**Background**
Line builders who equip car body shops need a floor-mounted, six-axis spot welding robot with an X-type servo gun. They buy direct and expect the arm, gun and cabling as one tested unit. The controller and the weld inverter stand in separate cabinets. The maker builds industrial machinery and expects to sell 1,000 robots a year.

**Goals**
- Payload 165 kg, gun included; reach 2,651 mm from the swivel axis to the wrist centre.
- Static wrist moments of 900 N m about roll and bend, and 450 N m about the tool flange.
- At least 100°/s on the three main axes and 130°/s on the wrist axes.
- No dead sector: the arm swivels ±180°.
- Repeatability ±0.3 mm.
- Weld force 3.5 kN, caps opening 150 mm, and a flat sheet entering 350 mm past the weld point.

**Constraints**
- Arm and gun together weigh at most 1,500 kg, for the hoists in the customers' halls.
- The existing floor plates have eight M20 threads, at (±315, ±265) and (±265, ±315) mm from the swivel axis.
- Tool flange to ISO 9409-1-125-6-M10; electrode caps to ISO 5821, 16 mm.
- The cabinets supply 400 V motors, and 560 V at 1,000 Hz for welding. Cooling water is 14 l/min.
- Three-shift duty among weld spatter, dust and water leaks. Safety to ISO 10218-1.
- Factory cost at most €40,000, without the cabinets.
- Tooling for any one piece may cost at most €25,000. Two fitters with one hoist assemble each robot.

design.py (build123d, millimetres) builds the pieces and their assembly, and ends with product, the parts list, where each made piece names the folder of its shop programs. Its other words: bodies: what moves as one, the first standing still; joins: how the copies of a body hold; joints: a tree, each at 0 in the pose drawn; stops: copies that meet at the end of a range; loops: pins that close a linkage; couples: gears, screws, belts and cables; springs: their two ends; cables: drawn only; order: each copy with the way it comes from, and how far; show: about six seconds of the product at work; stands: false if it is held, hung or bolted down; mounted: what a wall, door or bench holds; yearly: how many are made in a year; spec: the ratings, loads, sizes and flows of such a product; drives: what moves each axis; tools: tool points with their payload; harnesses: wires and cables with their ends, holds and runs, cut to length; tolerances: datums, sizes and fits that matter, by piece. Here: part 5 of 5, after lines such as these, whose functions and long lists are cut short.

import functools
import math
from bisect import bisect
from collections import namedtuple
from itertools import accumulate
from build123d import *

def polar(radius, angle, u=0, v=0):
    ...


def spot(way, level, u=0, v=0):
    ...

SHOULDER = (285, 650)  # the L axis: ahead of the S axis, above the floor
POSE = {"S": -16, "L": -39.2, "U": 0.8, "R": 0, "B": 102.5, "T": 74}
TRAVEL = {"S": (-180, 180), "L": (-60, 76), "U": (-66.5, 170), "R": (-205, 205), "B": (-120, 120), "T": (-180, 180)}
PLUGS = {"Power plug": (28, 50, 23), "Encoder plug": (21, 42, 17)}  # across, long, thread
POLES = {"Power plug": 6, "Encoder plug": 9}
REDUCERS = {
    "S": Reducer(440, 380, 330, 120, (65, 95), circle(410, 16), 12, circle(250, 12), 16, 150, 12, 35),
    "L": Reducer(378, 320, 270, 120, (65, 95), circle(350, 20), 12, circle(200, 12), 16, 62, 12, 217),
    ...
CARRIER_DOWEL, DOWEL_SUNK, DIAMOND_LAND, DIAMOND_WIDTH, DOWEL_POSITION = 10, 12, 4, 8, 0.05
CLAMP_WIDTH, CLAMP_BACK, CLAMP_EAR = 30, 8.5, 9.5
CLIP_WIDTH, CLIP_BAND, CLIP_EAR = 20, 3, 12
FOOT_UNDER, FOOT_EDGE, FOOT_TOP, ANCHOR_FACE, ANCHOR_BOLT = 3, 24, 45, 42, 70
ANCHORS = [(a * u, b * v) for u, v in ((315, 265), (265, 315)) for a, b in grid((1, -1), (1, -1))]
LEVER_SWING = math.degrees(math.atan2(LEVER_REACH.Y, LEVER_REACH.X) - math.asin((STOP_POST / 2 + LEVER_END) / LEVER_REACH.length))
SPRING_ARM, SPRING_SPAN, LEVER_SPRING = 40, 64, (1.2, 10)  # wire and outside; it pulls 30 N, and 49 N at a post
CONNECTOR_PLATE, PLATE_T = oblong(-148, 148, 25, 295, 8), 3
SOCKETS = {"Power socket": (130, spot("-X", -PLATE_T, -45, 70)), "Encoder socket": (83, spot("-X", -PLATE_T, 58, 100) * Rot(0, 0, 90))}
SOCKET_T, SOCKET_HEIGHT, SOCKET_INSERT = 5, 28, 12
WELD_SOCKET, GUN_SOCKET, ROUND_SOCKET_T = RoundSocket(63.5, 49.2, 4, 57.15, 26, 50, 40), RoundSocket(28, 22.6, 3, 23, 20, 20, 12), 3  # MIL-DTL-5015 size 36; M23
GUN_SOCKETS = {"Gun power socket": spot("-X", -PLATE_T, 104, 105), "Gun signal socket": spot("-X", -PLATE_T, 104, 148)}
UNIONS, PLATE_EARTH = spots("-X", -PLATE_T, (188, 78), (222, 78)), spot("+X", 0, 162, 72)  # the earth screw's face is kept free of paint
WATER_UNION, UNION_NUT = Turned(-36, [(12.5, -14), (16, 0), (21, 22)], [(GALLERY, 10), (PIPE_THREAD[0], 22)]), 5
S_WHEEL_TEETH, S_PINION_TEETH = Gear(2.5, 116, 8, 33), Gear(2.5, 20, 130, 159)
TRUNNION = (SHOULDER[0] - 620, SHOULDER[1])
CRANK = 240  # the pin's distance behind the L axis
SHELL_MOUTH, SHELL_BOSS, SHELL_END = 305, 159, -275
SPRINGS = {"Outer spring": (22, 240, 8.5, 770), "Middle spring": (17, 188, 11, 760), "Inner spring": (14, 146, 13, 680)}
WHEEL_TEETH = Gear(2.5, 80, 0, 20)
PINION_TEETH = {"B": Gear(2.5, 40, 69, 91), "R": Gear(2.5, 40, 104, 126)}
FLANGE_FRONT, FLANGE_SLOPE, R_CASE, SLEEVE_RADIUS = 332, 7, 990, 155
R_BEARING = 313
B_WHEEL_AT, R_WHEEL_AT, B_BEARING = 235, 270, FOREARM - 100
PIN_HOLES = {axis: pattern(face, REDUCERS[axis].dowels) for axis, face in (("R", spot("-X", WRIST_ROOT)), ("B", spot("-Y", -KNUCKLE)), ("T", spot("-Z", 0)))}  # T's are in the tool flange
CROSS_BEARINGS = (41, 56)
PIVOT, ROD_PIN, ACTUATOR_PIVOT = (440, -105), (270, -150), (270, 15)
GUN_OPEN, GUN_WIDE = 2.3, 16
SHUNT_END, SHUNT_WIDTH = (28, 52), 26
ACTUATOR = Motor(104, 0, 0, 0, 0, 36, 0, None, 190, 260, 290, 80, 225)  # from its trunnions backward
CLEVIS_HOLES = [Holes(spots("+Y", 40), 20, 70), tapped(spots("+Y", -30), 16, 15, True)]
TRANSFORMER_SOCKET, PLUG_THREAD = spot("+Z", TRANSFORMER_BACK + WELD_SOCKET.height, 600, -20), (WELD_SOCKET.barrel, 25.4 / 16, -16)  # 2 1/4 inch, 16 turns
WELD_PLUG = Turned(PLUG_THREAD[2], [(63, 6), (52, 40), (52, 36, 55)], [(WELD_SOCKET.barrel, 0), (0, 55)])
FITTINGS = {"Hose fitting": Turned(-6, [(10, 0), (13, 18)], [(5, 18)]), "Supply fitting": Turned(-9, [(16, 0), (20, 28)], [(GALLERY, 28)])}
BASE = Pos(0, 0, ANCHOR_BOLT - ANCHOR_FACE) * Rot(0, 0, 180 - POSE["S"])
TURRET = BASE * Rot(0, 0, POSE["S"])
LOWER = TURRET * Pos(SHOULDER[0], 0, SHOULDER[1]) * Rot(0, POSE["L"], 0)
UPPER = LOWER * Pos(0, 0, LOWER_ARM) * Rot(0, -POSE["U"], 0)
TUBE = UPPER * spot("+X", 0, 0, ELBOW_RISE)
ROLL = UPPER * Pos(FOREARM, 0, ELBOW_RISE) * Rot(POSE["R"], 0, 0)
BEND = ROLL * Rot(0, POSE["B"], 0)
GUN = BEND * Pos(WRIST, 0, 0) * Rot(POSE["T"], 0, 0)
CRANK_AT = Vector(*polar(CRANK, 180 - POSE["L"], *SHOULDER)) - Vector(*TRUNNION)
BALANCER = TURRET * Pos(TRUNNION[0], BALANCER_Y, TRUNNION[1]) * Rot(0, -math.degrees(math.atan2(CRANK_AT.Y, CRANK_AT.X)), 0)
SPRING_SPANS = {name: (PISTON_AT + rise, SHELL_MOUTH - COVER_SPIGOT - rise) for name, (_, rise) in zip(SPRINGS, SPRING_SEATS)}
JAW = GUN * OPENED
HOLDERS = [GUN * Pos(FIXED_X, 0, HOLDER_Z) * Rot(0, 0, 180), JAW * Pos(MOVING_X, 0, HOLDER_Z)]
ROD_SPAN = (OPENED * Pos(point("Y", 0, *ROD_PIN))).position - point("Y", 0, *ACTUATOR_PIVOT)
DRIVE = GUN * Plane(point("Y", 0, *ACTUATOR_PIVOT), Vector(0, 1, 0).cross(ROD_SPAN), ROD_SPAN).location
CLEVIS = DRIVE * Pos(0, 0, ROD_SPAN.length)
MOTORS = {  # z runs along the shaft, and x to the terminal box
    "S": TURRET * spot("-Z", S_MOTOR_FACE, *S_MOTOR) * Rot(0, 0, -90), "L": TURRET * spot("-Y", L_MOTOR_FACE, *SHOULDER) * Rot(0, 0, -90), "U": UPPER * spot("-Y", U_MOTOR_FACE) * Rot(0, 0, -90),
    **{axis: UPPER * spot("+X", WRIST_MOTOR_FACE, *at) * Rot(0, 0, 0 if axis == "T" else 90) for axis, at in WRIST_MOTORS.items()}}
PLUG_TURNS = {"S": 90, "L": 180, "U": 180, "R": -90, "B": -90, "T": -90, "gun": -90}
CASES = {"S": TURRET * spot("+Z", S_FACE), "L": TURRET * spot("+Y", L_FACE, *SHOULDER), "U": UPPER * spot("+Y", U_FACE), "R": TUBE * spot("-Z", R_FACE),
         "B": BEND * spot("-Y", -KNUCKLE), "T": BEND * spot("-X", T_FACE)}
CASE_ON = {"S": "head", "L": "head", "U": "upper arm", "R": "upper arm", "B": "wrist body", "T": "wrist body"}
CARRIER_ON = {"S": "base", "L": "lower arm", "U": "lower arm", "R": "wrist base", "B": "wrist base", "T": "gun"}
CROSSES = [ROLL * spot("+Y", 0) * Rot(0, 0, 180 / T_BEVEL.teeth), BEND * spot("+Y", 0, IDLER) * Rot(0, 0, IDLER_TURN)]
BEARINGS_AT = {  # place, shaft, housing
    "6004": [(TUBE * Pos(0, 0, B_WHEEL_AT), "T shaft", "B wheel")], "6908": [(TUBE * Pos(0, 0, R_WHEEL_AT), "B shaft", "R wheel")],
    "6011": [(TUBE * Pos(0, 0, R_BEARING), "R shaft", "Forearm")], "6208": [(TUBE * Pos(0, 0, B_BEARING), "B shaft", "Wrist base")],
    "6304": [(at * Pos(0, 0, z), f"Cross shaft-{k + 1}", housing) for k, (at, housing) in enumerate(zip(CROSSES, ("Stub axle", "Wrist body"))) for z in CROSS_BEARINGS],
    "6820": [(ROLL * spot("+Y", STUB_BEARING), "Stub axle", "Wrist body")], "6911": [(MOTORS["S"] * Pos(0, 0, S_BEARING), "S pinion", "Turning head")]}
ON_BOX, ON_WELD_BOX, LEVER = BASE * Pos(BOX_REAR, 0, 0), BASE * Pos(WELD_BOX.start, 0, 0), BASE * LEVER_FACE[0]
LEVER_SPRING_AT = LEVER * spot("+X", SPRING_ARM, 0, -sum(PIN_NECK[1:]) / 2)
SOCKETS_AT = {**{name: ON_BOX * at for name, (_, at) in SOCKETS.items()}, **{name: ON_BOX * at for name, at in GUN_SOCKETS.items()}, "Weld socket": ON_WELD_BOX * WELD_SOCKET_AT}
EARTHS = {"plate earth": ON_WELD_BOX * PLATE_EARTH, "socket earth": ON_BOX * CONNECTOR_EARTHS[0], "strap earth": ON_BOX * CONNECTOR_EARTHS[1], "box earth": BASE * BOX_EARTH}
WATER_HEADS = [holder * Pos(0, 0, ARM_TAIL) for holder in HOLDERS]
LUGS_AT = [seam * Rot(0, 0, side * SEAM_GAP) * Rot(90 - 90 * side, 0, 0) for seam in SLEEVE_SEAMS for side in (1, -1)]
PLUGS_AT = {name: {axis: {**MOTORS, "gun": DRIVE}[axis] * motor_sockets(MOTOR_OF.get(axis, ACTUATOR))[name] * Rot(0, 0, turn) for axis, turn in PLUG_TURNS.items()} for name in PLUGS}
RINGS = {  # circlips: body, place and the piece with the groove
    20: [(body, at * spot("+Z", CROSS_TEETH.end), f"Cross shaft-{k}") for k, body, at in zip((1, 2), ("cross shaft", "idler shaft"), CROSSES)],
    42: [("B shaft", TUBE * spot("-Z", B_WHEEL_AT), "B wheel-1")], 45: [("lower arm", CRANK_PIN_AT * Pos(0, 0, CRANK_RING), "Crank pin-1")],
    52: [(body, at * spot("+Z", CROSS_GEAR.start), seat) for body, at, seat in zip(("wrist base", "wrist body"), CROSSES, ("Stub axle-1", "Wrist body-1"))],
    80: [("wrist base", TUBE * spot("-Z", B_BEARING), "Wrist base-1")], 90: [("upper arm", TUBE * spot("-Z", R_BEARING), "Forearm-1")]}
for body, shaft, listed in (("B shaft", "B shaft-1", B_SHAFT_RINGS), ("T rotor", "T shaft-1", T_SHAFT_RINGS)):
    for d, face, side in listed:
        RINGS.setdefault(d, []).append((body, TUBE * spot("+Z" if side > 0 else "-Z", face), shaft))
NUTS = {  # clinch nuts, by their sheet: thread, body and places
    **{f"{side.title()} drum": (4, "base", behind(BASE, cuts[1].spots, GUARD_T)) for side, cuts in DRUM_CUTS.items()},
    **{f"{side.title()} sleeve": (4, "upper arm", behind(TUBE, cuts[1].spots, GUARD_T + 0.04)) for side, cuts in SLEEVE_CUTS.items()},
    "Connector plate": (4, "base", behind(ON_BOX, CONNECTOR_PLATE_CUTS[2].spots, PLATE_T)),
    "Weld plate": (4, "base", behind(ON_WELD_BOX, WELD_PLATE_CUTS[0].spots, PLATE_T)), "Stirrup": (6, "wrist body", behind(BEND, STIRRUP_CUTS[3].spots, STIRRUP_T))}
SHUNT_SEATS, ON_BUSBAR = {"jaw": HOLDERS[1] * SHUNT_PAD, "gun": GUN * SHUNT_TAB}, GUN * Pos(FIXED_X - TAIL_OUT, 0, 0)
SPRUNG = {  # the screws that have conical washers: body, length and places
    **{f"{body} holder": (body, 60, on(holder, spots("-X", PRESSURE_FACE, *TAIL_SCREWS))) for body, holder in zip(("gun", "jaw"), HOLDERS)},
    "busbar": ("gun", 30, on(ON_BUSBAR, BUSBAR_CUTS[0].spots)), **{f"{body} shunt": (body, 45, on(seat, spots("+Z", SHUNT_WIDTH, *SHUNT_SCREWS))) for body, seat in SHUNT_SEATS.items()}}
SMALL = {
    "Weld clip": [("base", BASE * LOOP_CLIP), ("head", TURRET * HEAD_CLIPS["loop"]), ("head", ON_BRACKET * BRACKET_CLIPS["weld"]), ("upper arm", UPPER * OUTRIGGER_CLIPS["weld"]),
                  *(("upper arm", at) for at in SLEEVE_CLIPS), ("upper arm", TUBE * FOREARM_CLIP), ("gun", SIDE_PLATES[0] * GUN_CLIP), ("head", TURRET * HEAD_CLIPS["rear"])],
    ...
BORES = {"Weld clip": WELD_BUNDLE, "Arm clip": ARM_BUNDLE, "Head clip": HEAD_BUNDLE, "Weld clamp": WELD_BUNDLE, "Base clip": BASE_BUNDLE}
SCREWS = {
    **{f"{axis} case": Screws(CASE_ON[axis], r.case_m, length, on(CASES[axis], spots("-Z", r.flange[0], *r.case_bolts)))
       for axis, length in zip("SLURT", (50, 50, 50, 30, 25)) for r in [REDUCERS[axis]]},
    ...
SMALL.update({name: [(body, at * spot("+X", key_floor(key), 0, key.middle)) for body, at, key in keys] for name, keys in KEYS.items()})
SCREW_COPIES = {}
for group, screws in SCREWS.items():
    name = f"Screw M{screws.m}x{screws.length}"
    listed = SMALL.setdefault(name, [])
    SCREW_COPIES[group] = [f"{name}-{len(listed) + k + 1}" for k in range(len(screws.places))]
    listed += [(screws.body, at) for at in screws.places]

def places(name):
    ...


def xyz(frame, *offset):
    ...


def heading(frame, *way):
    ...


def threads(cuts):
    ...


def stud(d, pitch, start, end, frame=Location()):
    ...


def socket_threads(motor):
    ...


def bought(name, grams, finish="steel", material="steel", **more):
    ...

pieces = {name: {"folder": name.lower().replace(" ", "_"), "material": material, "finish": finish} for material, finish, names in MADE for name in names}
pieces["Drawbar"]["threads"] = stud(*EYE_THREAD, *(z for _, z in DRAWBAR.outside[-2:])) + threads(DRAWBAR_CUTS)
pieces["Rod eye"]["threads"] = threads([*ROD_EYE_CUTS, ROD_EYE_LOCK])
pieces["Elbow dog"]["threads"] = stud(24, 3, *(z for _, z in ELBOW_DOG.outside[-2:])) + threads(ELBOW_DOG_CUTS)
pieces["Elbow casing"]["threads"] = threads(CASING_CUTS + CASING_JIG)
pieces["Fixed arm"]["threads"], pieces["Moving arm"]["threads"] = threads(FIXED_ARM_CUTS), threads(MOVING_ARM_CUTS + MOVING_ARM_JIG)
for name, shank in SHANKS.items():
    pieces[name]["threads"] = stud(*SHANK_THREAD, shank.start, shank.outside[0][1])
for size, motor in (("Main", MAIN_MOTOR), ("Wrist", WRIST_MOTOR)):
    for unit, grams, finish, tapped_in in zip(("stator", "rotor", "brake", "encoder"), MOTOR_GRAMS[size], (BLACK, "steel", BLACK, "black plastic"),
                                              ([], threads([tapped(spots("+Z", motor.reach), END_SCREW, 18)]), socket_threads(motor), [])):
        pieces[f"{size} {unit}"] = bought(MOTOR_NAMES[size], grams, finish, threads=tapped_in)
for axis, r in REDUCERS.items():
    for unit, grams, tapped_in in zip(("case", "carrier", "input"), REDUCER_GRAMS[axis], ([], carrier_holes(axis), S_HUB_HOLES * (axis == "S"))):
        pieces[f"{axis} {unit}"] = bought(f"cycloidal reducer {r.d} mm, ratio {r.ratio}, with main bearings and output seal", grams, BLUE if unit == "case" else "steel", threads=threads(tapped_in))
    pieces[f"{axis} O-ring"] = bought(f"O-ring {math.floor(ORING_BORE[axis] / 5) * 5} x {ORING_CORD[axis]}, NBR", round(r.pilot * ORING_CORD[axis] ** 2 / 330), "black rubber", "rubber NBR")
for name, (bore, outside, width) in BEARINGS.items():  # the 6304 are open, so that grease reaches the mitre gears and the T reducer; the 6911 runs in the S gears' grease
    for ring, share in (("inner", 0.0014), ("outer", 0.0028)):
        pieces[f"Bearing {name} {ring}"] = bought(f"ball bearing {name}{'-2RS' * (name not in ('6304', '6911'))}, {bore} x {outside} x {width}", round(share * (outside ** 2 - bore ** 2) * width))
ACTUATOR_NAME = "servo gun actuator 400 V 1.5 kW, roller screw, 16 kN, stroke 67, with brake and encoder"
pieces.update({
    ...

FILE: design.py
    "Actuator": bought(ACTUATOR_NAME, 13000, "aluminium", threads=socket_threads(ACTUATOR)),
    "Actuator rod": bought(ACTUATOR_NAME, 2200, threads=threads(CLEVIS_HOLES)),
    "Clevis pin": bought("shoulder screw 20 x 70, M16", 260, "blackened steel", threads=stud(16, 2, -70, -84)),
    "Electrode cap": bought("electrode cap ISO 5821 F 16 x 20, CuCrZr", 25, "copper", "copper"),
    "Fixed water tube": bought("PTFE tube 5 x 4, 525 long", 8, "white plastic", "PTFE", flexible=True),
    "Moving water tube": bought("PTFE tube 5 x 4, 414 long", 6, "white plastic", "PTFE", flexible=True),
    "Shank water tube": bought("PTFE tube 5 x 4, 134 long", 2, "white plastic", "PTFE", flexible=True)})


# ---------------------------------------------------------------- Bodies and joints
def copies(*names):
    """A name without a number is its first copy."""
    return [name if name.rpartition("-")[2].isdigit() else name + "-1" for name in names]


def motor_copies(axis):
    """Stator, rotor, brake and encoder."""
    size, axes = ("Main", "SLU") if axis in "SLU" else ("Wrist", "RBT")
    return [f"{size} {unit}-{axes.index(axis) + 1}" for unit in ("stator", "rotor", "brake", "encoder")]

def rings(name, k=1):
    return [f"Bearing {name} inner-{k}", f"Bearing {name} outer-{k}"]


bodies = {
    "base": [], "stop lever": copies("Stop lever"),
    "head": copies("Turning head", "Table cover", "Tube seal", "Input seal-1", "Input seal-2", "Balancer bracket", "Trunnion pin-1", "Trunnion pin-2"),
    "lower arm": copies("Lower arm", "Crank pin"),
    "upper arm": copies("Elbow casing", "Input seal-3", "Input seal-4", "Elbow dog-1", "Elbow dog-2", "Elbow buffer", "Outrigger", "Forearm", "Left sleeve", "Right sleeve", "Sleeve band"),
    "wrist base": copies("Wrist base", "Cable rail", "Stub axle"),
    "wrist body": copies("Wrist body", "B cover", "Gear cover", "Stirrup", "Shield"),
    "gun": copies("Tool flange", "Dowel", "Spacer flange", "Spacer post-1", "Spacer post-2", "Gun cap", "Side plate-1", "Side plate-2", "Arm block", "Spatter guard", "Transformer", "Busbar", "Shunt end-2",
                  "Manifold", "Pivot pin", "Arm holder-1", "Fixed arm", "Short shank", "Electrode cap-1", "Water head-1", "Fixed water tube", "Insulating plate-1", "Insulating pad-1", "Pressure plate-1",
                  "Actuator bush-1", "Actuator bush-2", "Weld plug"),
    "jaw": copies("Rocker", "Pivot bush-1", "Pivot bush-2", "Pin bush", "Arm holder-2", "Moving arm", "Long shank", "Electrode cap-2", "Water head-2", "Moving water tube", "Shunt end-1",
                  "Water elbow", "Shank water tube", "Insulating plate-2", "Insulating pad-2", "Pressure plate-2"),
    "actuator": copies("Actuator"), "actuator rod": copies("Actuator rod", "Clevis pin"),
    "balancer": copies("Balancer shell", "Trunnion bush-1", "Trunnion bush-2", "Vent plug", "Balancer cover", "Guide tube", "Rod bush-1", "Rod bush-2", "Rod wiper", *SPRINGS),
    "drawbar": copies("Drawbar", "Piston", "Rod eye", "Eye bush"),
    "S wheel": copies("S wheel", "S input"), "S rotor": copies("S pinion"), "L rotor": copies("L input"), "U rotor": copies("U input"),
    "R rotor": copies("R pinion"), "R shaft": copies("R shaft", "R wheel", "R input"),
    "B rotor": copies("B pinion"), "B shaft": copies("B shaft", "B wheel", "B bevel-1", "Needle bearing", "Steady bush"), "B input": copies("B input", "B bevel-2"),
    "T rotor": copies("Coupling", "T shaft", "T bevel-1"), "cross shaft": copies("Cross shaft-1", "Cross gear-1", "T bevel-2"),
    "idler shaft": copies("Cross shaft-2", "Cross gear-2", "T bevel-3"), "T input": copies("T input", "T bevel-4")}
for axis in REDUCERS:
    stator, rotor, *rest = motor_copies(axis)
    bodies["head" if axis in "SL" else "upper arm"] += [stator, *rest]
    bodies[f"{axis} rotor"].append(rotor)
    bodies[CASE_ON[axis]] += copies(f"{axis} case", f"{axis} O-ring")
    bodies[CARRIER_ON[axis]] += copies(f"{axis} carrier")
for name, listed in SMALL.items():
    for k, (body, _) in enumerate(listed):
        bodies[body].append(f"{name}-{k + 1}")

PRESSED = [("Spring pin-1", "Base"), ("Spring pin-2", "Stop lever"), ("Crank pin", "Lower arm"),
           ("Tube seal", "Turning head"), ("Input seal-1", "Turning head"), ("Input seal-2", "Turning head"), ("Input seal-3", "Elbow casing"), ("Trunnion bush-1", "Balancer shell"),
           ("Trunnion bush-2", "Balancer shell"), ("Guide tube", "Balancer cover"), ("Rod bush-1", "Guide tube"), ("Rod bush-2", "Guide tube"), ("Rod wiper", "Balancer cover"),
           ("Eye bush", "Rod eye"), ("Input seal-4", "Forearm"), ("R wheel", "R shaft"), ("B wheel", "B shaft"), ("Actuator bush-1", "Side plate-1"), ("Actuator bush-2", "Side plate-2"),
           ("Needle bearing", "B shaft"), ("B bevel-1", "B shaft"), ("B bevel-2", "B input"), ("T bevel-1", "T shaft"), ("T bevel-2", "Cross shaft-1"),
           ("T bevel-3", "Cross shaft-2"), ("T bevel-4", "T input"), ("Cross gear-1", "Cross shaft-1"), ("Cross gear-2", "Cross shaft-2"), ("Dowel", "Tool flange"), ("Pivot bush-1", "Rocker"),
           ("Pivot bush-2", "Rocker"), ("Pin bush", "Rocker"), ("Electrode cap-1", "Short shank"), ("Electrode cap-2", "Long shank"),
           ("Fixed water tube", "Hose fitting-5"), ("Moving water tube", "Hose fitting-7"), ("Moving water tube", "Water elbow"), ("Shank water tube", "Water elbow"),
           *((f"Bracket dowel-{k}", "Turning head") for k in (1, 2)), *((f"Block dowel-{k + 1}", "Arm block" if k < 4 else "Gun cap") for k in range(8)),
           *((f"{pin}-{k + 1}", f"{axis} carrier") for pin in ("Carrier dowel", "Diamond pin") for k, axis in enumerate("RBT"))]
LUG_COPIES = {sheet: [f"Sleeve lug-{k + 1}" for k, at in enumerate(LUGS_AT) if at.x_axis.direction.X * side > 0] for sheet, side in (("Left sleeve", 1), ("Right sleeve", -1))}
NUT_COPIES = {}
for sheet, (m, _, seats) in NUTS.items():
    before = sum(len(nuts) for other, nuts in NUT_COPIES.items() if NUTS[other][0] == m)
    NUT_COPIES[sheet] = [f"Clinch nut M{m}-{before + k + 1}" for k in range(len(seats))]
    PRESSED += [(nut, sheet) for nut in NUT_COPIES[sheet]]
# The caps wedge on their tapers. The bearings' outer rings are push fits: the 6908 and the 6820 float, and shoulders and circlips hold the others
for name, seats in BEARINGS_AT.items():
    for k, (_, *holders) in enumerate(seats):
        for ring, holder in zip(rings(name, k + 1), copies(*holders)):
            next(listed for listed in bodies.values() if holder in listed).append(ring)
            PRESSED.append((ring, holder))
joins = [*([*copies(*pair), "press"] for pair in PRESSED), ["Weld plate-1", "Weld box-1", "weld"],  # TIG, along the outside corner
         ["Fixed arm-1", "Arm holder-1", "clamp"], ["Moving arm-1", "Arm holder-2", "clamp"], ["Vent plug-1", "Balancer shell-1", "snap"],
         *([f"Circlip {d}-{k + 1}", seat, "snap"] for d, listed in RINGS.items() for k, (*_, seat) in enumerate(listed)),
         *([*copies(lug, sheet), "weld"] for sheet, lugs in LUG_COPIES.items() for lug in lugs),
         ["Water head-1", "Fixed arm-1", "solder"], ["Water head-2", "Moving arm-1", "solder"]]  # tin-silver; the heads carry neither force nor current, and the arms stay hard


def joint(name, fixed, moving, frame, way=(0, 0, 1), kind="hinge", **more):
    return {"name": name, "type": kind, "on": fixed, "moves": moving, "at": xyz(frame), "axis": heading(frame, *way), **more}


def turning(body, fixed, frame, way=(0, 0, 1)):
    return joint(body, fixed, body, frame, way)


def couple(follows, drive, ratio, *between, **more):
    return {"follows": follows, "drive": drive, "ratio": ratio, "between": copies(*between), **more}


def drawbar_travel(angle):
    return (Vector(*polar(CRANK, 180 - angle, *SHOULDER)) - Vector(*TRUNNION)).length - CRANK_AT.length


LINKS = ["base", "head", "lower arm", "upper arm", "wrist base", "wrist body", "gun"]
STROKE = [drawbar_travel(0), drawbar_travel(TRAVEL["L"][1])]
joints = [
    *(joint(axis, LINKS[k], LINKS[k + 1], CASES[axis], (0, 0, 1 if axis in "SL" else -1), range=[round(end - POSE[axis], 1) for end in TRAVEL[axis]]) for k, axis in enumerate(TRAVEL)),
    joint("stop lever", "base", "stop lever", LEVER, range=[-LEVER_SWING, LEVER_SWING]),
    joint("balancer swing", "head", "balancer", BALANCER, (0, 1, 0)),
    joint("drawbar", "balancer", "drawbar", BALANCER * Pos(SHELL_MOUTH, 0, 0), (1, 0, 0), "slide", range=STROKE),
    joint("jaw", "gun", "jaw", GUN * spot("+Y", 0, *PIVOT), range=[-GUN_OPEN, GUN_WIDE - GUN_OPEN]),
    joint("actuator swing", "gun", "actuator", DRIVE, (0, 1, 0)),
    joint("actuator stroke", "actuator", "actuator rod", DRIVE, kind="slide", range=[-100 - (ROD_SPAN.length - 205), -20 - (ROD_SPAN.length - 192)]),
    *(turning(f"{axis} rotor", "head" if axis in "SL" else "upper arm", MOTORS[axis]) for axis in "SLURB"),
    turning("T rotor", "wrist base", TUBE * Pos(0, 0, B_BEARING)),  # it runs in its stator on the upper arm, and the controller turns it along with R
    turning("S wheel", "head", CASES["S"] * Pos(0, 0, 70)), turning("R shaft", "upper arm", TUBE * Pos(0, 0, R_BEARING)), turning("B shaft", "wrist base", TUBE * Pos(0, 0, B_BEARING)),
    turning("B input", "wrist base", CASES["B"], (0, 0, -1)), turning("cross shaft", "wrist base", CROSSES[0] * Pos(0, 0, CROSS_BEARINGS[1])),
    turning("idler shaft", "wrist body", CROSSES[1] * Pos(0, 0, CROSS_BEARINGS[1])), turning("T input", "wrist body", CASES["T"], (0, 0, -1))]
S_STAGE, WRIST_STAGE = S_WHEEL_TEETH.teeth / S_PINION_TEETH.teeth, WHEEL_TEETH.teeth / PINION_TEETH["R"].teeth
RATIO = {axis: r.ratio for axis, r in REDUCERS.items()}  # input to carrier, with the case held
# The wrist is a differential: the B motor also turns with R, and the T motor with R and B, but each couple has one driver
couples = [
    couple("S wheel", "S", -RATIO["S"], "S input", "S case", unit=True), couple("S rotor", "S wheel", S_STAGE, "S pinion", "S wheel"),
    couple("L rotor", "L", -RATIO["L"], "L input", "L carrier", unit=True), couple("U rotor", "U", -RATIO["U"], "U input", "U carrier", unit=True),
    couple("R shaft", "R", RATIO["R"], "R input", "R carrier", unit=True), couple("R rotor", "R shaft", -WRIST_STAGE, "R pinion", "R wheel"),
    couple("B input", "B", 1 - RATIO["B"], "B input", "B case", unit=True), couple("B shaft", "B input", -1, "B bevel-1", "B bevel-2"), couple("B rotor", "B shaft", -WRIST_STAGE, "B pinion", "B wheel"),
    couple("T input", "T", RATIO["T"], "T input", "T carrier", unit=True), couple("idler shaft", "T input", -1, "T bevel-3", "T bevel-4"),
    couple("cross shaft", "idler shaft", -1, "Cross gear-1", "Cross gear-2"), couple("T rotor", "cross shaft", 1, "T bevel-1", "T bevel-2")]
# The payload includes the gun. With it at the wrist's rated moment, U holds 4,300 N m of its rated 4,500, and L, less its balancer, at most 4,730 of its rated 4,860, leaning either way.
EFFICIENCY, PEAK = 0.8, 3
drives = [{"joint": axis, "by": motor_copies(axis)[:2], "rated": round(rated), "peak": round(PEAK * rated), "speed": speed, "brake": True, **more}
          for axis, torque, stage, speed, more in (("S", 28, S_STAGE, 110, {}), ("L", 28, 1, 110, {}), ("U", 28, 1, 110, {}), ("R", 9.5, WRIST_STAGE, 175, {}),
                                                   ("B", 9.5, WRIST_STAGE, 150, {"with": "R"}), ("T", 9.5, 1, 240, {"with": "B"}))
          for rated in [torque * stage * (RATIO[axis] - (axis == "B")) * EFFICIENCY]]  # B turns by its case
drives.append({"joint": "jaw", "by": copies("Actuator", "Actuator rod"), "rated": 900, "peak": 2700, "speed": 60, "brake": True})  # 16 kN on a lever of 170: 4 kN at the caps


# ---------------------------------------------------------------- Order of assembly
def put(names, frame, way, travel, **more):
    names = [names] if isinstance(names, str) else names
    return {"put": names if names[0].startswith("@") else copies(*names), "from": heading(frame, *way), "travel": travel, **more}


def led(name, frame, *moves):
    return {"put": [name] if name.startswith("@") else copies(name), "path": [heading(frame, *move) for move in moves]}


def fit(*names):
    """Small pieces and groups of screws, each along its own axis; those that come from one side share a step."""
    steps = []
    for name in names:
        first = len(steps)
        for copy in SCREW_COPIES[name] if name in SCREW_COPIES and "-" not in name else [name, *SCREW_COPIES.get(name, [])]:
            piece, _, k = copy.rpartition("-")
            step = put(copy, SMALL[piece][int(k) - 1][1], UP, 10 + (SCREWS[name].length if piece.startswith("Screw") else 25))
            if len(steps) > first and steps[-1]["from"] == step["from"] and steps[-1]["put"][0].startswith(piece):
                steps[-1]["put"].append(copy)
            else:
                steps.append(step)
    return steps


def reached(clip, *moves):
    """A clip and its screw that are led in round other pieces, in the clip's own frame."""
    piece, _, k = clip.rpartition("-")
    return [led(copy, places(piece)[int(k) - 1], *moves) for copy in (clip, *SCREW_COPIES[clip])]


def group(name, steps, frame, way, travel):
    return [{"group": name, "steps": steps}, put("@" + name, frame, way, travel)]


def first(*names):
    return {"put": copies(*names)}


def with_nuts(sheet, *way_in):
    lugs = [put(lug, at, AHEAD, 20) for k, at in enumerate(places("Sleeve lug")) if (lug := f"Sleeve lug-{k + 1}") in LUG_COPIES.get(sheet, [])]
    return group(sheet.lower(), [first(sheet), *lugs, *fit(*NUT_COPIES[sheet])], *way_in)


def numbered(name, *numbers):
    return [f"{name}-{k}" for k in numbers or range(1, len(SMALL[name]) + 1)]


def reducer_steps(axis, way, travel, *more):
    return group(f"{axis} reducer", [first(f"{axis} case", f"{axis} carrier", f"{axis} input"), put(f"{axis} O-ring", CASES[axis], DOWN if axis == "B" else UP, 30), *more], CASES[axis], way, travel)


def motor_steps(axis):
    if axis in "RB":
        steps = group(f"{axis} drive", [first(*motor_copies(axis)), put(f"{axis} pinion", MOTORS[axis], UP, 60), *fit(f"{axis} pinion")], MOTORS[axis], DOWN, 170)
    else:
        steps = [put(motor_copies(axis), MOTORS[axis], DOWN, 70), *(fit(f"Sealing ring-{'LU'.index(axis) + 1}", f"{axis} pinion") if axis in "LU" else [])]
    return steps + fit(f"{axis} motor")


def cross_steps(k, *way_in):
    """The mitre gear is larger than the bearings' seat, and goes on from inside."""
    at = CROSSES[k - 1]
    shaft = [first(f"Cross shaft-{k}"), *fit(f"Key 5x14-{k + 1}"), put(rings("6304", 2 * k - 1), at, UP, 70), put(rings("6304", 2 * k), at, UP, 60), *fit(f"Key 5x16-{k + 3}")]
    return [*group(f"cross shaft {k}", shaft, at, UP, 110), *fit(f"Circlip 52-{k}"),
            {"group": f"mitre gear {k}", "steps": [first(f"T bevel-{k + 1}"), *fit(f"Set screw M4-{k}")]}, led(f"@mitre gear {k}", *way_in)]


def arm_steps(k, arm, body):
    at = HOLDERS[k - 1]
    return [first(arm), put(f"Water head-{k}", at, UP, 20), put(f"Arm holder-{k}", at, UP, 170), *fit(f"Key screw-{k}", f"{body} pinch", *numbered("Hose fitting", 2 * k + 3, 2 * k + 4))]


def sprung(screws):
    owners = [name for name, (*_, seats) in SPRUNG.items() for _ in seats]
    return fit(*(washer for washer, owner in zip(numbered("Conical washer"), owners) if owner == screws), screws)


def insulated(k, body):
    plates = [led(f"{name}-{k}", HOLDERS[k - 1], (0, 0, 15), (-60, 0, 0)) for name in ("Insulating pad", "Pressure plate")]
    return [*plates, *fit(*numbered("Insulating sleeve", *range(4 * k - 3, 4 * k + 1))), *sprung(f"{body} holder")]


UP, DOWN, LEFT, RIGHT, AHEAD, BACK = (0, 0, 1), (0, 0, -1), (0, 1, 0), (0, -1, 0), (1, 0, 0), (-1, 0, 0)
ANCHOR_BOLTS = [f"Anchor bolt-{k + 1}" for k in range(len(ANCHORS))]
order = [
    # The robot is built on an open stand, through which the base is reached from below.
    first("Base"), *fit("Earth washer-1", "earth", "Lock washer-4", "box earth", "Spring pin-1"), put("Lever spring", BASE, UP, 20),
    *group("stop lever", [first("Stop lever"), *fit("Spring pin-2")], BASE, UP, 50), put("Lever screw", BASE, UP, 70),
    *group("head", [first("Turning head"), put("Tube seal", TURRET, DOWN, 100), *reducer_steps("S", DOWN, 80, put("S wheel", TURRET, UP, 20), *fit("S wheel")), *fit("S case")], BASE, UP, 200),
    *fit("S carrier"), *group("sealed tube", [first("Cable tube"), put("Tube O-ring", BASE, UP, 210)], BASE, DOWN, 370), *fit("cable tube"),
    *group("S pinion", [first("S pinion"), put(rings("6911"), TURRET, DOWN, 70)], TURRET, UP, 170),
    put("Input seal-1", TURRET, UP, 30), *motor_steps("S"), put("Table cover", TURRET, UP, 10), *fit("table cover", "Stop pad-2", "Stop pad-3"),
    put("Input seal-2", TURRET, LEFT, 70), *reducer_steps("L", DOWN, 110), *fit("L case", "Grease nipple-1", "Grease plug-1", "Grease nipple-2", "Grease plug-2"), *motor_steps("L"),
    # The balancer is closed in a press, and a slotted spacer between its eye and its cover keeps the springs' pull off the pins until they are in
    {"group": "balancer", "steps": [
        first("Drawbar"), put("Piston", BALANCER, BACK, 40), *fit("piston"), put(list(SPRINGS), BALANCER, AHEAD, 560),
        *group("balancer cover", [first("Guide tube"), put("Rod bush-1", BALANCER, AHEAD, 40), put("Rod bush-2", BALANCER, BACK, 40), put("Balancer cover", BALANCER, AHEAD, 60),
                                  put("Rod wiper", BALANCER, AHEAD, 20)], BALANCER, AHEAD, 400),
        put("Rod eye", BALANCER, AHEAD, 40), *fit("Set screw M6-4"), put("Eye bush", BALANCER, LEFT, 60),
        put("Balancer shell", BALANCER, BACK, 480), *fit("balancer cover"), put("Vent plug", BALANCER, BACK, 20),
        put("Trunnion bush-1", BALANCER, LEFT, 30), put("Trunnion bush-2", BALANCER, RIGHT, 30), *fit(*numbered("Dust ring"))]},
    led("@balancer", TURRET, (0, -10, 0), (0, 0, 80), (0, -500, 0)),
    *group("lower arm", [first("Lower arm"), put("Crank pin", LOWER, LEFT, 60), *fit("crank pin")], LOWER, RIGHT, 400), *fit("L carrier", "Stop pad-1"),
    led("Circlip 45-1", TURRET, (0, 15, 0), (0, 0, -80), (700, 0, 0)),
    *fit("Bracket dowel-1", "Bracket dowel-2"), put("Balancer bracket", TURRET, RIGHT, 50), *fit("bracket"),
    put("Trunnion pin-1", TURRET, LEFT, 90), put("Trunnion pin-2", TURRET, RIGHT, 90), *fit("trunnions", *numbered("Grease nipple", 8, 9)),
    *group("elbow", [first("Elbow casing"), put("Input seal-3", UPPER, LEFT, 40), *reducer_steps("U", DOWN, 140), *fit("U case", "Grease nipple-3", "Grease plug-3", "Grease nipple-4", "Grease plug-4"),
                     *motor_steps("U")], UPPER, LEFT, 100),
    *fit("U carrier"), put(["Elbow dog-1", "Elbow dog-2"], UPPER, RIGHT, 100), put("Outrigger", UPPER, RIGHT, 20), *fit("outrigger"),
    put("Elbow buffer", UPPER, RIGHT, 160), *fit("Buffer washer-1", "buffer"),
    *group("forearm", [
        first("Forearm"), put("Input seal-4", TUBE, UP, 70), *reducer_steps("R", DOWN, 50, *fit("Carrier dowel-1", "Diamond pin-1")), *fit("R case", "Grease plug-7"),
        *group("R shaft", [first("R shaft"), put(rings("6011"), TUBE, DOWN, 50), *fit("Key 5x16-1")], TUBE, DOWN, 720), *fit("Circlip 90-1"), put("R wheel", TUBE, DOWN, 40),
        *group("wrist base", [
            first("B shaft"), put("Steady bush", TUBE, UP, 500), *fit("Set screw M4-4"), put("Needle bearing", TUBE, UP, 20),
            *(put(ring, TUBE, UP, 80) for ring in ("Circlip 40-1", "Shim pack 40-1", rings("6208"), "Shim pack 40-2", "Circlip 40-2")),
            *fit("Key 5x16-3"), put("B bevel-1", TUBE, UP, 40), *fit("Set screw M6-1"),
            *group("T shaft", [first("T shaft"), *fit("Key 5x14-1"), put("T bevel-1", TUBE, UP, 30), *fit("Circlip 15-1")], TUBE, UP, 1000),
            put("Wrist base", TUBE, UP, 190), put("Circlip 80-1", TUBE, DOWN, 930)], TUBE, UP, 850),
        *fit("R carrier", "Grease nipple-7"), put("Circlip 40-3", TUBE, DOWN, 80), put(rings("6908"), TUBE, DOWN, 80), *fit("Key 5x16-2"),
        *(put(ring, TUBE, DOWN, 60) for ring in ("Circlip 20-4", "Shim pack 20-2", "B wheel", rings("6004"), "Circlip 42-1", "Shim pack 20-1", "Circlip 20-3")),
        *fit("Key 6x16-1"), put("Coupling", TUBE, DOWN, 30), *fit("Set screw M6-3")], TUBE, UP, 150),
    *fit("forearm"), *motor_steps("T"), *motor_steps("B"), *motor_steps("R"),
    *with_nuts("Left sleeve", UPPER, LEFT, 30), *with_nuts("Right sleeve", UPPER, RIGHT, 30), *fit("sleeve", "sleeve lugs", *numbered("Nut M6")), put("Sleeve band", UPPER, AHEAD, 700), *fit("sleeve band"),
    put("Wrist body", BEND, AHEAD, 260),
    *reducer_steps("B", UP, 90, put("B bevel-2", BEND, LEFT, 40), *fit("Set screw M6-2", "Carrier dowel-2", "Diamond pin-2")), *fit("B carrier"),
    put("B cover", BEND, RIGHT, 30), *fit("B case", "Grease nipple-5", "Grease plug-5"),
    *group("stub axle", [first("Stub axle"), put(rings("6820"), ROLL, RIGHT, 50), *cross_steps(1, ROLL, (0, -40, 0))], ROLL, LEFT, 110), *fit("stub axle"),
    *cross_steps(2, BEND, (0, -16.5, 0), (160, 0, 0)), *(put(f"Cross gear-{k + 1}", at, UP, 40) for k, at in enumerate(CROSSES)), *fit(*numbered("Circlip 20", 1, 2)),
    *reducer_steps("T", DOWN, 80, put("T bevel-4", BEND, BACK, 30), *fit("Set screw M4-3", "Carrier dowel-3", "Diamond pin-3")), *fit("T case"),
    put("Tool flange", GUN, AHEAD, 20), *fit("T carrier", "Grease plug-8"), put("Dowel", GUN, AHEAD, 20),
    put("Gear cover", BEND, LEFT, 20), *fit("gear cover", "Grease nipple-6", "Grease plug-6"), put("Cable rail", ROLL, LEFT, 20), *fit("cable rail"),
    *with_nuts("Stirrup", BEND, LEFT, 20), *fit("stirrup"),
    *group("spacer", [first("Spacer flange"), put(["Spacer post-1", "Spacer post-2"], GUN, AHEAD, 20), *fit("post tops")], GUN, AHEAD, 30), *fit("spacer"),
    # The motor and welding harnesses are laid now; then their clips and clamps are shut, and their plugs go on.
    *reached("Arm clip-1", (0, 0, 50), (500, 0, 0)), *reached("Weld clip-1", (0, 0, 70), (0, 300, 0)), *reached("Weld clip-7", (0, 0, 15), (0, *polar(360, 90 + FLANGE_SLOPE)), (0, 200, 0)),
    *fit("Base clip-1", "Head clip-1", *numbered("Arm clip", *range(2, 7)), *numbered("Weld clip", *range(2, 7), 9), *numbered("Weld clamp", *range(1, 8)),
         *(plug for name in PLUGS for plug in numbered(name, *range(1, 7)))),
    *group("gun cap", [first("Gun cap"), *fit("Weld clamp-8")], GUN, AHEAD, 90), *fit("Post washer-1", "Post washer-2", "post feet"),
    *group("gun", [
        first("Side plate-1"), put("Actuator bush-1", GUN, RIGHT, 20), put(["Arm block", "Transformer", "Pivot pin"], GUN, LEFT, 30), *fit(*numbered("Block dowel", 1, 2, 3, 4), "far block", "far transformer"),
        put("Insulating plate-1", GUN, AHEAD, 70),
        *group("fixed electrode", [*arm_steps(1, "Fixed arm", "gun"), {"put": copies("Fixed water tube"), "in_place": "threaded"}, put("Short shank", HOLDERS[0], AHEAD, 80),
                                   put("Electrode cap-1", HOLDERS[0], AHEAD, 15)], GUN, AHEAD, 80), *insulated(1, "gun"),
        put("Busbar", GUN, AHEAD, 50), *sprung("busbar"),
        *group("jaw", [*arm_steps(2, "Moving arm", "jaw"), *group("water feed", [first("Water elbow"), put("Moving water tube", JAW, UP, 20)], JAW, DOWN, 450), *fit("Arm plug-1"),
                       put("Shank water tube", JAW, AHEAD, 30), put("Long shank", JAW, AHEAD, 140), put("Electrode cap-2", JAW, AHEAD, 15),
                       put("Insulating plate-2", JAW, AHEAD, 20), put("Rocker", JAW, AHEAD, 30), *insulated(2, "jaw"),
                       put("Pivot bush-1", GUN, RIGHT, 30), put("Pivot bush-2", GUN, LEFT, 30), put("Pin bush", GUN, LEFT, 60),
                       put(["Actuator", "Actuator rod"], DRIVE, DOWN, 70), put("Clevis pin", GUN, LEFT, 90)], GUN, LEFT, 180),
        put(["Shunt end-1", "Shunt end-2"], GUN, LEFT, 60), *sprung("jaw shunt"), *sprung("gun shunt"),
        *group("near side", [first("Side plate-2"), put("Actuator bush-2", GUN, LEFT, 20)], GUN, LEFT, 30), *fit("near block", "near transformer", "Pivot washer-1", "Pivot washer-2", "pivot"),
        led("Spatter guard", GUN, (0, 0, -5), (0, 250, 0)), *fit("guard"), *group("sealed manifold", [first("Manifold"), *fit("Port ring-1", "Port ring-2")], GUN, AHEAD, 20),
        *fit("manifold", *numbered("Supply fitting"), *numbered("Hose fitting", 1, 2, 3, 4))],
        GUN, AHEAD, 60),
    *fit(*numbered("Block dowel", 5, 6, 7, 8), "far cap", "near cap", "Power plug-7", "Encoder plug-7"), *reached("Weld clip-8", (0, 0, 200)), put("Weld plug", GUN, UP, 30),
    *with_nuts("Left drum", BASE, LEFT, 300), *with_nuts("Right drum", BASE, RIGHT, 300), *fit("drum"), put("Seam strip", BASE, AHEAD, 20), *fit("seam"),
    *group("weld box", [first("Weld box"), *with_nuts("Weld plate", BASE, BACK, 10), *(put(union, BASE, BACK, 50) for union in numbered("Water union")), *fit(*numbered("Union nut"), "Lock washer-1", "plate earth"),
                        put("Weld socket", BASE, BACK, 50), *fit("weld socket")], BASE, LEFT, 30), *fit("weld box"),
    *group("connector plate", [first("Connector plate"), *fit(*NUT_COPIES["Connector plate"]), put([*SOCKETS, *GUN_SOCKETS], BASE, BACK, 20), *fit("sockets", "gun sockets", *numbered("Standoff")),
                               *fit("Lock washer-2", "socket earth", "Lock washer-3", "strap earth"), put("Encoder board", BASE, AHEAD, 10), *fit("board")], BASE, BACK, 60), *fit("connector plate"),
    put("Shield", BEND, LEFT, 20), *fit("shield"), *(led(bolt, BASE, (0, 0, ANCHOR_BOLT + 10), (0, 1.5 * y, 0)) for bolt, (_, y) in zip(ANCHOR_BOLTS, ANCHORS))]

# ---------------------------------------------------------------- Wiring
# The drives, the brake outputs, the two-channel stop circuit and the welding inverter stand in cabinets of their own; the stop cuts the drives, the brakes' supply and the weld.
# Motor rails: 400 V three-phase, one drive each; S, L, U 18 A without end (54 A peak), R, B, T and gun 8 A (24 A peak); three phases and an earth a motor, to its M23 plug.
# Inside the arm they are single fine-stranded cores, which lie loose and greased in a sleeve and bear 1,100 degrees of twist a metre; the encoders' thin pairs bear 530, and S asks for 280.
# At the axes' top speeds the motors give back 374 V at most.
# Brake rail: 24 V DC, 1 A a brake, from the controller's brake relays, on two more cores to the same plugs; the brakes close when it drops.
# Encoder rail: 5 V, 0.6 A, through the encoder socket and fuse F1 of the encoder board; its 3.6 V cell keeps the counts, at 20 uA an encoder; three screened pairs an encoder, to its M17 plug.
# Every screen has its own pole at both ends. The board's frame ground, FG, joins them to the controller cable's screen and, through seven standoffs, to the connector plate.
# Protective earth comes on the power socket's frame, and goes by a lead to the connector plate and by a strap on to the base.
# Welding rail: 560 V at 1000 Hz, 110 A without end, from the inverter through the weld socket to the transformer, whose thermal switch goes back to the inverter.
# The weld socket's earth also goes to its plate. The gun's motor and brake, and its encoder, come through two sockets of their own on the connector plate.
# Cooling water: 14 l/min through the two unions and hoses of 12 bore, which lose 1 bar; the gun loses 1.5 more.
def hold(name):
    piece, _, k = name.rpartition("-")
    at, half = SMALL[piece][int(k) - 1][1], BORES[piece] / 2
    centre = (0, half + CLIP_EAR, half + CLIP_BAND + 0.5) if "clip" in piece else (0, 0, half + CLAMP_BACK)
    return {"by": name, "at": xyz(at, *centre), "along": heading(at, *AHEAD), "after": SCREW_COPIES[name][-1]}


def via(frame, *points):
    return [xyz(frame, *p) for p in points]


def breakout(frame, place, way, body):
    return {"at": xyz(frame, *place), "along": heading(frame, *way), "body": body}


def motor_ends(axes):
    return {f"{axis} {name.split()[0].lower()}": {"on": "Actuator-1" if axis == "gun" else motor_copies(axis)[2], "drawn": plug, "after": plug, "by": f"M{thread} {POLES[name]}",
                                                  "at": xyz(PLUGS_AT[name][axis], length, 0, d / 2 + 9), "out": heading(PLUGS_AT[name][axis], *AHEAD), "keyed": "coded insert"}
            for axis in axes for name, (d, length, thread) in PLUGS.items() for plug in numbered(name, list(PLUG_TURNS).index(axis) + 1)}


def socket_end(name, kind, depth, plate="Connector plate-1", **more):
    at = SOCKETS_AT[name]
    return {"on": plate, "drawn": name + "-1", "by": kind, "at": xyz(at, 0, 0, -depth), "out": heading(at, *DOWN), "row": heading(at, *AHEAD), **more}


def fitting_end(name, k, **more):
    at, tip = places(name)[k - 1], FITTINGS[name].outside[-1][-1] if name in FITTINGS else WATER_UNION.start
    return {"on": f"{name}-{k}", "by": "fitting", "at": xyz(at, 0, 0, tip), "out": heading(at, 0, 0, math.copysign(1, tip)), **more}


def earth_end(screw, way):
    at = EARTHS[screw]
    return {"on": SCREW_COPIES[screw][0], "by": "ring M6", "at": xyz(at), "out": heading(BASE, *way), "row": heading(at)}


def motor_cores(axis):
    """Net, colour, amps and mm2 at each pole of a motor's plug. Its insert is the M23 power insert 5 + PE, whose third pole is the earth contact on the shell."""
    amps, size = (18, 4) if axis in "SLU" else (8, 1.5)
    cores = (("U", "red", amps, size), ("V", "white", amps, size), ("PE", "green-yellow", 0, size), ("BRAKE", "brown", 1, 0.5), ("BRAKE_0V", "black", 1, 0.5), ("W", "blue", amps, size))
    return [(f"{axis}_{net}", *rest) for net, *rest in cores]


def power_wires(axis, pin):
    return [[net, f"power.{pin + k}", f"{axis} power.{k + 1}", f"{size} mm2 {colour} PTFE flex 600 V", amps] for k, (net, colour, amps, size) in enumerate(motor_cores(axis))]


def power_cable(axis, source):
    return {"kind": "6x1.5 robot cable", "d": 9.5, "from": source, "to": f"{axis} power", "cores": [[net, str(k + 1), str(k + 1), colour, amps] for k, (net, colour, amps, _) in enumerate(motor_cores(axis))]}


def encoder_cables(axis, source, size=0.14, d=3.8):
    """Three twisted pairs; the third core of each is its screen's drain wire."""
    pairs = ((("+5V", "red", 0.1), ("GND", "black", 0.1)), (("VBAT", "orange", 0.00002), ("GND", "grey", 0.00002)), ((f"{axis}_P", "blue", 0.02), (f"{axis}_N", "white", 0.02)))
    return [{"kind": f"3x{size} screened PTFE robot cable", "d": d, "from": source, "to": f"{axis} encoder",
             "cores": [[net, str(pin), str(pin), *rest] for pin, (net, *rest) in enumerate((*pair, ("FG", "green", 0)), 3 * k + 1)]} for k, pair in enumerate(pairs)]


def hose(colour, start, end, d=10, bore=7):
    return {"kind": f"{colour} PU hose {d}x{bore}", "d": d, "from": start, "to": end}


def harness(name, ends, runs, cables, breakouts=None, **more):
    stations = [station for run in runs for station in (run["via"] if isinstance(run, dict) else run) if isinstance(station, str)]
    return {"name": name, "ends": ends, "holds": {**{s: hold(s) for s in stations if "-" in s}, **(breakouts or {})}, "runs": runs, "cables": cables, **more}


def covered(cover, *way):
    return {"via": list(way), "cover": cover}


def round_base(*stations):
    return via(BASE, *[(*polar(radius, angle), z) for radius, angle, z in stations])


def round_forearm(*stations):
    return via(TUBE, *[(*polar(radius, angle), z) for radius, angle, z in stations])


MOTOR_RUNS = [
    covered("sleeve", "power", 270, "Base clip-1"), ["encoders", 185, *via(BASE, (-340, 15, 78)), "Base clip-1"],
    *([f"J{k + 1}", length, "encoders"] for k, length in enumerate((130, 120, 110, 110, 120, 130))),
    covered("sleeve", "Base clip-1", 795, *via(BASE, (-110, 18, 60), (10, 18, 150), (25, 10, 340)), *via(TURRET, (60, 25, 415), (115, 70, 426)), "Head clip-1"),
    covered("grey conduit 16", "Head clip-1", 245, *via(TURRET, (128, 240, 415), (95, 305, 410)), "S motor"),
    covered("grey conduit 12", "S motor", 105, "S power"), covered("grey sleeve", "S motor", 155, "S encoder"),
    covered("grey conduit 12", "Head clip-1", 245, *via(TURRET, (135, 215, 455), (160, 220, 510)), "L power"),
    covered("grey sleeve", "Head clip-1", 245, *via(TURRET, (145, 235, 450), (160, 250, 510)), "L encoder"),
    covered("sleeve", "Base clip-1", 645, *via(BASE, (-100, -18, 58), (-22, -15, 150), (-28, -8, 340)), *via(TURRET, (-25, -70, 412)), "Arm clip-1", 161, "Arm clip-2",
            705, *via(TURRET, (80, -420, 480), (220, -430, 545), (290, -320, 610), (270, -210, 670)), "Arm clip-3", 940, *via(LOWER, (0, -200, 600), (0, -268, 900)), "Arm clip-4",
            800, *via(LOWER, (-10, -320, 1150)), *via(UPPER, (40, -405, 60)), "Arm clip-5", 405, *via(UPPER, (310, -340, 205), (335, -240, 255)), "Arm clip-6", 270, *via(UPPER, (130, -175, 298)), "elbow"),
    *(covered(cover, "elbow", length - short, *via(UPPER, *points), f"{axis} {kind}") for axis, length, points in (
        ("U", 570, [(-90, -30, 160), (-135, 50, 10), (-115, 90, -100)]), ("T", 360, [(-70, -60, 240), (-85, 60, 250)]),
        ("B", 400, [(-70, -90, 300), (-95, -75, 430)]), ("R", 465, [(-70, -60, 290), (-100, 50, 420)])) for kind, short, cover in (("power", 0, "conduit 10"), ("encoder", 20, "sleeve")))]

WELD_RUNS = [
    ["supply", 145, "box"], ["supply", 200, *via(BASE, (-385, 175, 135), (-415, 162, 112), (-455, 162, 125)), "earth"], ["water in", 151, "box"], ["water out", 153, "box"],
    ["gun drive", 225, *via(BASE, (-400, 144, 112)), "box"], ["gun signal", 225, *via(BASE, (-400, 144, 142)), "box"],
    covered("sleeve", "box", 280, *via(BASE, (-150, 245, 80)), "Weld clip-1",
            1690, *round_base(*((282, a, 80) for a in range(75, -40, -28)), (270, -57, 115), (270, -65, 180), (275, -57, 245), *((284, a, 280) for a in range(-39, 70, 26))), "Weld clip-2",
            505, *via(TURRET, (-175, 205, 305), (-240, 135, 355), (-295, 20, 375)), "Weld clip-9", 420, *via(TURRET, (-240, -250, 385), (-238, -335, 395), (-175, -370, 410)), "Weld clip-3", 285, "Weld clamp-1",
            640, *via(TURRET, (265, -440, 600), (220, -430, 740)), "Weld clamp-2", 265, "Weld clamp-3", 256, "Weld clamp-4", 700, *via(LOWER, (-20, -420, 1030), (70, -430, 1140)), "Weld clip-4"),
    covered("white sleeve", "Weld clip-4", 415, *via(UPPER, (350, -340, 90), (370, -220, 140)), "Weld clip-5", 385, *round_forearm((200, -90, 352), (215, -60, 352), (200, -30, 352)), "Weld clip-6"),
    covered("grey sleeve", "Weld clip-6", 330, *round_forearm((176, 25, 358), (155, 52, 364), (132, 85, 362)), "Weld clip-7",
            1155, *round_forearm((125, 160, 365), (120, 210, 385), (120, 260, 420), (120, 290, 490), (120, 260, 560), (120, 200, 575), (120, 140, 580), (120, 80, 590), (122, 25, 625)),
            "Weld clamp-5", 200, "Weld clamp-6"),
    covered("sleeve", "Weld clamp-6", 660, *via(ROLL, (-150, 165, 35), (-10, 185, 30), (-60, 180, -60)), "Weld clamp-7",
            650, *via(BEND, (250, 175, -70), (320, 170, 30), (325, 90, 125)), "Weld clamp-8", 205, *via(GUN, (100, -85, -15)), "Weld clip-8", 114, "gun"),
    ["gun", 400, *via(GUN, (280, -60, 290), (240, 0, 360)), "gun power"], covered("sleeve", "gun", 365, *via(GUN, (270, -80, 290), (230, -35, 365)), "gun encoder"),
    covered("blue sleeve", "gun", 615, *via(GUN, (400, -90, 350), (500, -50, 440), (585, -25, 400)), "transformer"),
    *(covered(f"{colour} sleeve", "gun", length, *via(GUN, (450, -100, 270), (640, -80, 300), (830, y - 90, 270), (850, y - 30, 200), (790, y, 215), (715, y, 195)), end)
      for end, colour, y, length in (("flow", "blue", 22, 990), ("return", "white", 60, 1020)))]
LINK_NETS = ["VIN", "GND", *(f"{axis}_{line}" for axis in MOTORS for line in "PN"), "FG"]
EARTH_WIRE = "6 mm2 green-yellow flex 600 V"
LINK_COLOURS = "red black white brown green yellow grey pink blue violet orange turquoise white-red white-blue white-green".split()
# Water goes from the manifold's flow gallery (fittings 1, 3) up the inner tubes (5, 7) to the caps, and back round them (6, 8) to its return gallery (2, 4).
GUN_HOSES = [("green", 1, 5, 335, [(712, 15, -150)]), ("red", 2, 6, 430, [(715, 55, -150), (775, 15, -310)]),
             ("green", 3, 7, 830, [(765, 0, 10), (715, -95, -110), (560, -125, -180), (440, -105, -200), (355, -45, -245)]),
             ("red", 4, 8, 960, [(790, 30, 25), (725, -125, -90), (420, -135, -250), (295, -55, -335)])]
harnesses = [
    harness("Motors", {"power": socket_end("Power socket", "heavy-duty 36", SOCKET_INSERT, amps=40, mm2=6),
                       **{f"J{k + 1}": {"board": "Encoder board-1", "ref": f"J{k + 1}", "keyed": "numbered sleeve"} for k in range(6)}, **motor_ends(MOTORS)},
            MOTOR_RUNS, [cable for k, axis in enumerate(MOTORS) for cable in encoder_cables(axis, f"J{k + 1}")],
            {"encoders": breakout(BASE, (-400, 0, 110), (0.5, 0, -1), "base"), "S motor": breakout(TURRET, (40, 310, 440), (-1, 0, 1.2), "head"), "elbow": breakout(UPPER, (10, -140, 225), (-1, 0.6, 0), "upper arm")},
            after=SCREW_COPIES["spacer"][-1], wires=[wire for k, axis in enumerate(MOTORS) for wire in power_wires(axis, 6 * k + 1)]),
    harness("Socket earth", {"frame": {"on": "Power socket-1", "by": "ferrule", "at": xyz(ON_BOX, SOCKET_INSERT - PLATE_T, -96, 70), "out": heading(BASE, *AHEAD)}, "plate": earth_end("socket earth", RIGHT)},
            [["frame", 125, *via(ON_BOX, (40, -100, 95), (20, -92, 128)), "plate"]], [], after=SCREW_COPIES["socket earth"][0], wires=[["PE", "frame.1", "plate.1", EARTH_WIRE, 0]]),
    harness("Earth strap", {"box": earth_end("box earth", RIGHT), "plate": earth_end("strap earth", UP)},
            [["box", 280, *via(ON_BOX, (120, -70, 205), (80, -105, 240), (20, -105, 215)), "plate"]], [], after=SCREW_COPIES["box earth"][0], wires=[["PE", "box.1", "plate.1", EARTH_WIRE, 0]]),
    harness("Encoder link", {"socket": socket_end("Encoder socket", "heavy-duty 42", SOCKET_INSERT), "J7": {"board": "Encoder board-1", "ref": "J7"}},
            [["socket", 320, *via(BASE, (-365, 70, 110), (-385, 65, 200)), "J7"]],
            [{"kind": "15x0.25 screened cable", "d": 7.7, "from": "socket", "to": "J7", "cores": [[net, str(k + 1), str(k + 1), colour, 0.6 if k < 2 else 0.02] for k, (net, colour) in enumerate(zip(LINK_NETS, LINK_COLOURS))]}],
            after="Encoder board-1"),
    harness("Welding", {"supply": socket_end("Weld socket", "heavy-duty 6", WELD_SOCKET.depth, "Weld plate-1", amps=150, mm2=53),
                        "earth": {"on": SCREW_COPIES["plate earth"][0], "by": "ring M6", "at": xyz(ON_WELD_BOX * PLATE_EARTH), "out": heading(BASE), "row": heading(BASE, *AHEAD)},
                        **{end: socket_end(name, f"M23 {poles}", GUN_SOCKET.depth, keyed="coded insert") for end, name, poles in zip(("gun drive", "gun signal"), GUN_SOCKETS, POLES.values())},
                        "water in": fitting_end("Water union", 1), "water out": fitting_end("Water union", 2), **motor_ends(["gun"]),
                        "flow": fitting_end("Supply fitting", 1, after="Weld plug-1"), "return": fitting_end("Supply fitting", 2, after="Weld plug-1"),
                        "transformer": {"on": "Transformer-1", "drawn": "Weld plug-1", "after": "Weld plug-1", "by": "heavy-duty 6",
                                        "at": xyz(GUN * TRANSFORMER_SOCKET, 0, 0, WELD_PLUG.outside[-1][-1]), "out": heading(GUN), "amps": 150, "mm2": 53}},
            WELD_RUNS, [hose("black", "water in", "flow", 16, 12), hose("black", "water out", "return", 16, 12), power_cable("gun", "gun drive"), *encoder_cables("gun", "gun signal", 0.25, 4)],
            {"box": breakout(BASE, (-300, 200, 115), (1, 0.1, -0.1), "base"), "gun": breakout(GUN, (245, -112, 140), (0.6, 0, 0.8), "gun")}, after=SCREW_COPIES["spacer"][-1],
            wires=[[net, f"supply.{k + 1}", f"transformer.{k + 1}", f"{size} silicone flex 600 V", amps] for k, (net, size, amps) in enumerate((
                ("WELD_U", "35 mm2 black", 110), ("WELD_V", "35 mm2 brown", 110), ("PE", "35 mm2 green-yellow", 0), ("THERMAL", "0.75 mm2 red", 0.05), ("THERMAL_BACK", "0.75 mm2 white", 0.05)))]
            + [["PE", "supply.3", "earth.1", "16 mm2 green-yellow silicone flex 600 V", 0]]),
    *(harness(f"Water {start}", {"manifold": fitting_end("Hose fitting", start), "arm": fitting_end("Hose fitting", end)},
              [["manifold", length, *via(GUN, *points), "arm"]], [hose(colour, "manifold", "arm")]) for colour, start, end, length, points in GUN_HOSES)]

product = {
    "name": "Six-axis spot welding robot, 165 kg, with X-type servo gun",
    "yearly": 1000,
    "pieces": pieces, "bodies": bodies, "joins": joins, "joints": joints, "couples": couples, "drives": drives, "order": order, "harnesses": harnesses,
    "loops": [{"between": ["drawbar", "lower arm"], "at": xyz(BALANCER, CRANK_AT.length, 0, 0), "axis": heading(LOWER, *LEFT)},
              {"between": ["actuator rod", "jaw"], "at": xyz(CLEVIS), "axis": heading(GUN, *LEFT)}],
    "stops": [{"joint": "jaw", "at": -GUN_OPEN, "between": ["Electrode cap-1", "Electrode cap-2"]}, *({"joint": "stop lever", "at": end, "between": ["Stop lever-1", "Base-1"]} for end in (-LEVER_SWING, LEVER_SWING))],
    "springs": [*({"copy": name + "-1", "from": ["drawbar", xyz(BALANCER, start, 0, 0)], "to": ["balancer", xyz(BALANCER, end, 0, 0)]} for name, (start, end) in SPRING_SPANS.items()),
                {"copy": "Lever spring-1", "from": ["stop lever", xyz(LEVER_SPRING_AT)], "to": ["base", xyz(LEVER_SPRING_AT, 0, 0, SPRING_SPAN)]}],
    "cables": [{"d": 30, "finish": "#a8452c plastic", "through": [  # the shunt's braid, in its sleeve
        [body, xyz(seat, SHUNT_END[0] / 2, 0, SHUNT_WIDTH / 2), heading(seat, *way)] for (body, seat), way in zip(SHUNT_SEATS.items(), (AHEAD, BACK))]}],
    "tools": [{"on": "Tool flange-1", "at": xyz(GUN), "payload_kg": 165}],
    # The bought carriers come with their pin holes, so those that meet them hold a close position. The other dowel holes are reamed through both pieces, which stay a pair.
    "tolerances": {**{name: {"features": [{"at": xyz(at, 0, 0, -DOWEL_SUNK / 2), "size": "H7", "position": DOWEL_POSITION} for axis in axes for at in PIN_HOLES[axis]]}
                      for name, axes in (("Wrist base", "RB"), ("Tool flange", "T"))},
                   "together": [["Balancer bracket", "Turning head"], ["Side plate", "Gun cap"], ["Side plate", "Arm block"]]},
    "stands": False, "mounted": ["Base-1", *ANCHOR_BOLTS],
    "spec": {"grams": 1220000, "volts": 400,  # the arm's 1,100 kg, and an estimate of 120 kg for the gun and its spacer
             "flows": [{"of": "water", "bar": 6, "in": xyz(head, 0, 0, 36), "out": xyz(head, -25, 0, 10)} for head in WATER_HEADS]},
    "show": [
        {"move": {"S": 40, "L": 70, "U": 15, "R": 20, "B": -75, "T": -74, "jaw": 12}, "seconds": 1.6},
        {"move": {"jaw": -GUN_OPEN}, "seconds": 0.5}, {"move": {"jaw": 8}, "seconds": 0.4},
        {"move": {"S": 5, "L": 62, "U": 5, "R": -25, "B": -65, "T": -40}, "seconds": 1},
        {"move": {"jaw": -GUN_OPEN}, "seconds": 0.5}, {"move": {"jaw": 12}, "seconds": 0.4},
        {"move": {"S": 0, "L": 0, "U": 0, "R": 0, "B": 0, "T": 0, "jaw": 0}, "seconds": 1.6}],
}
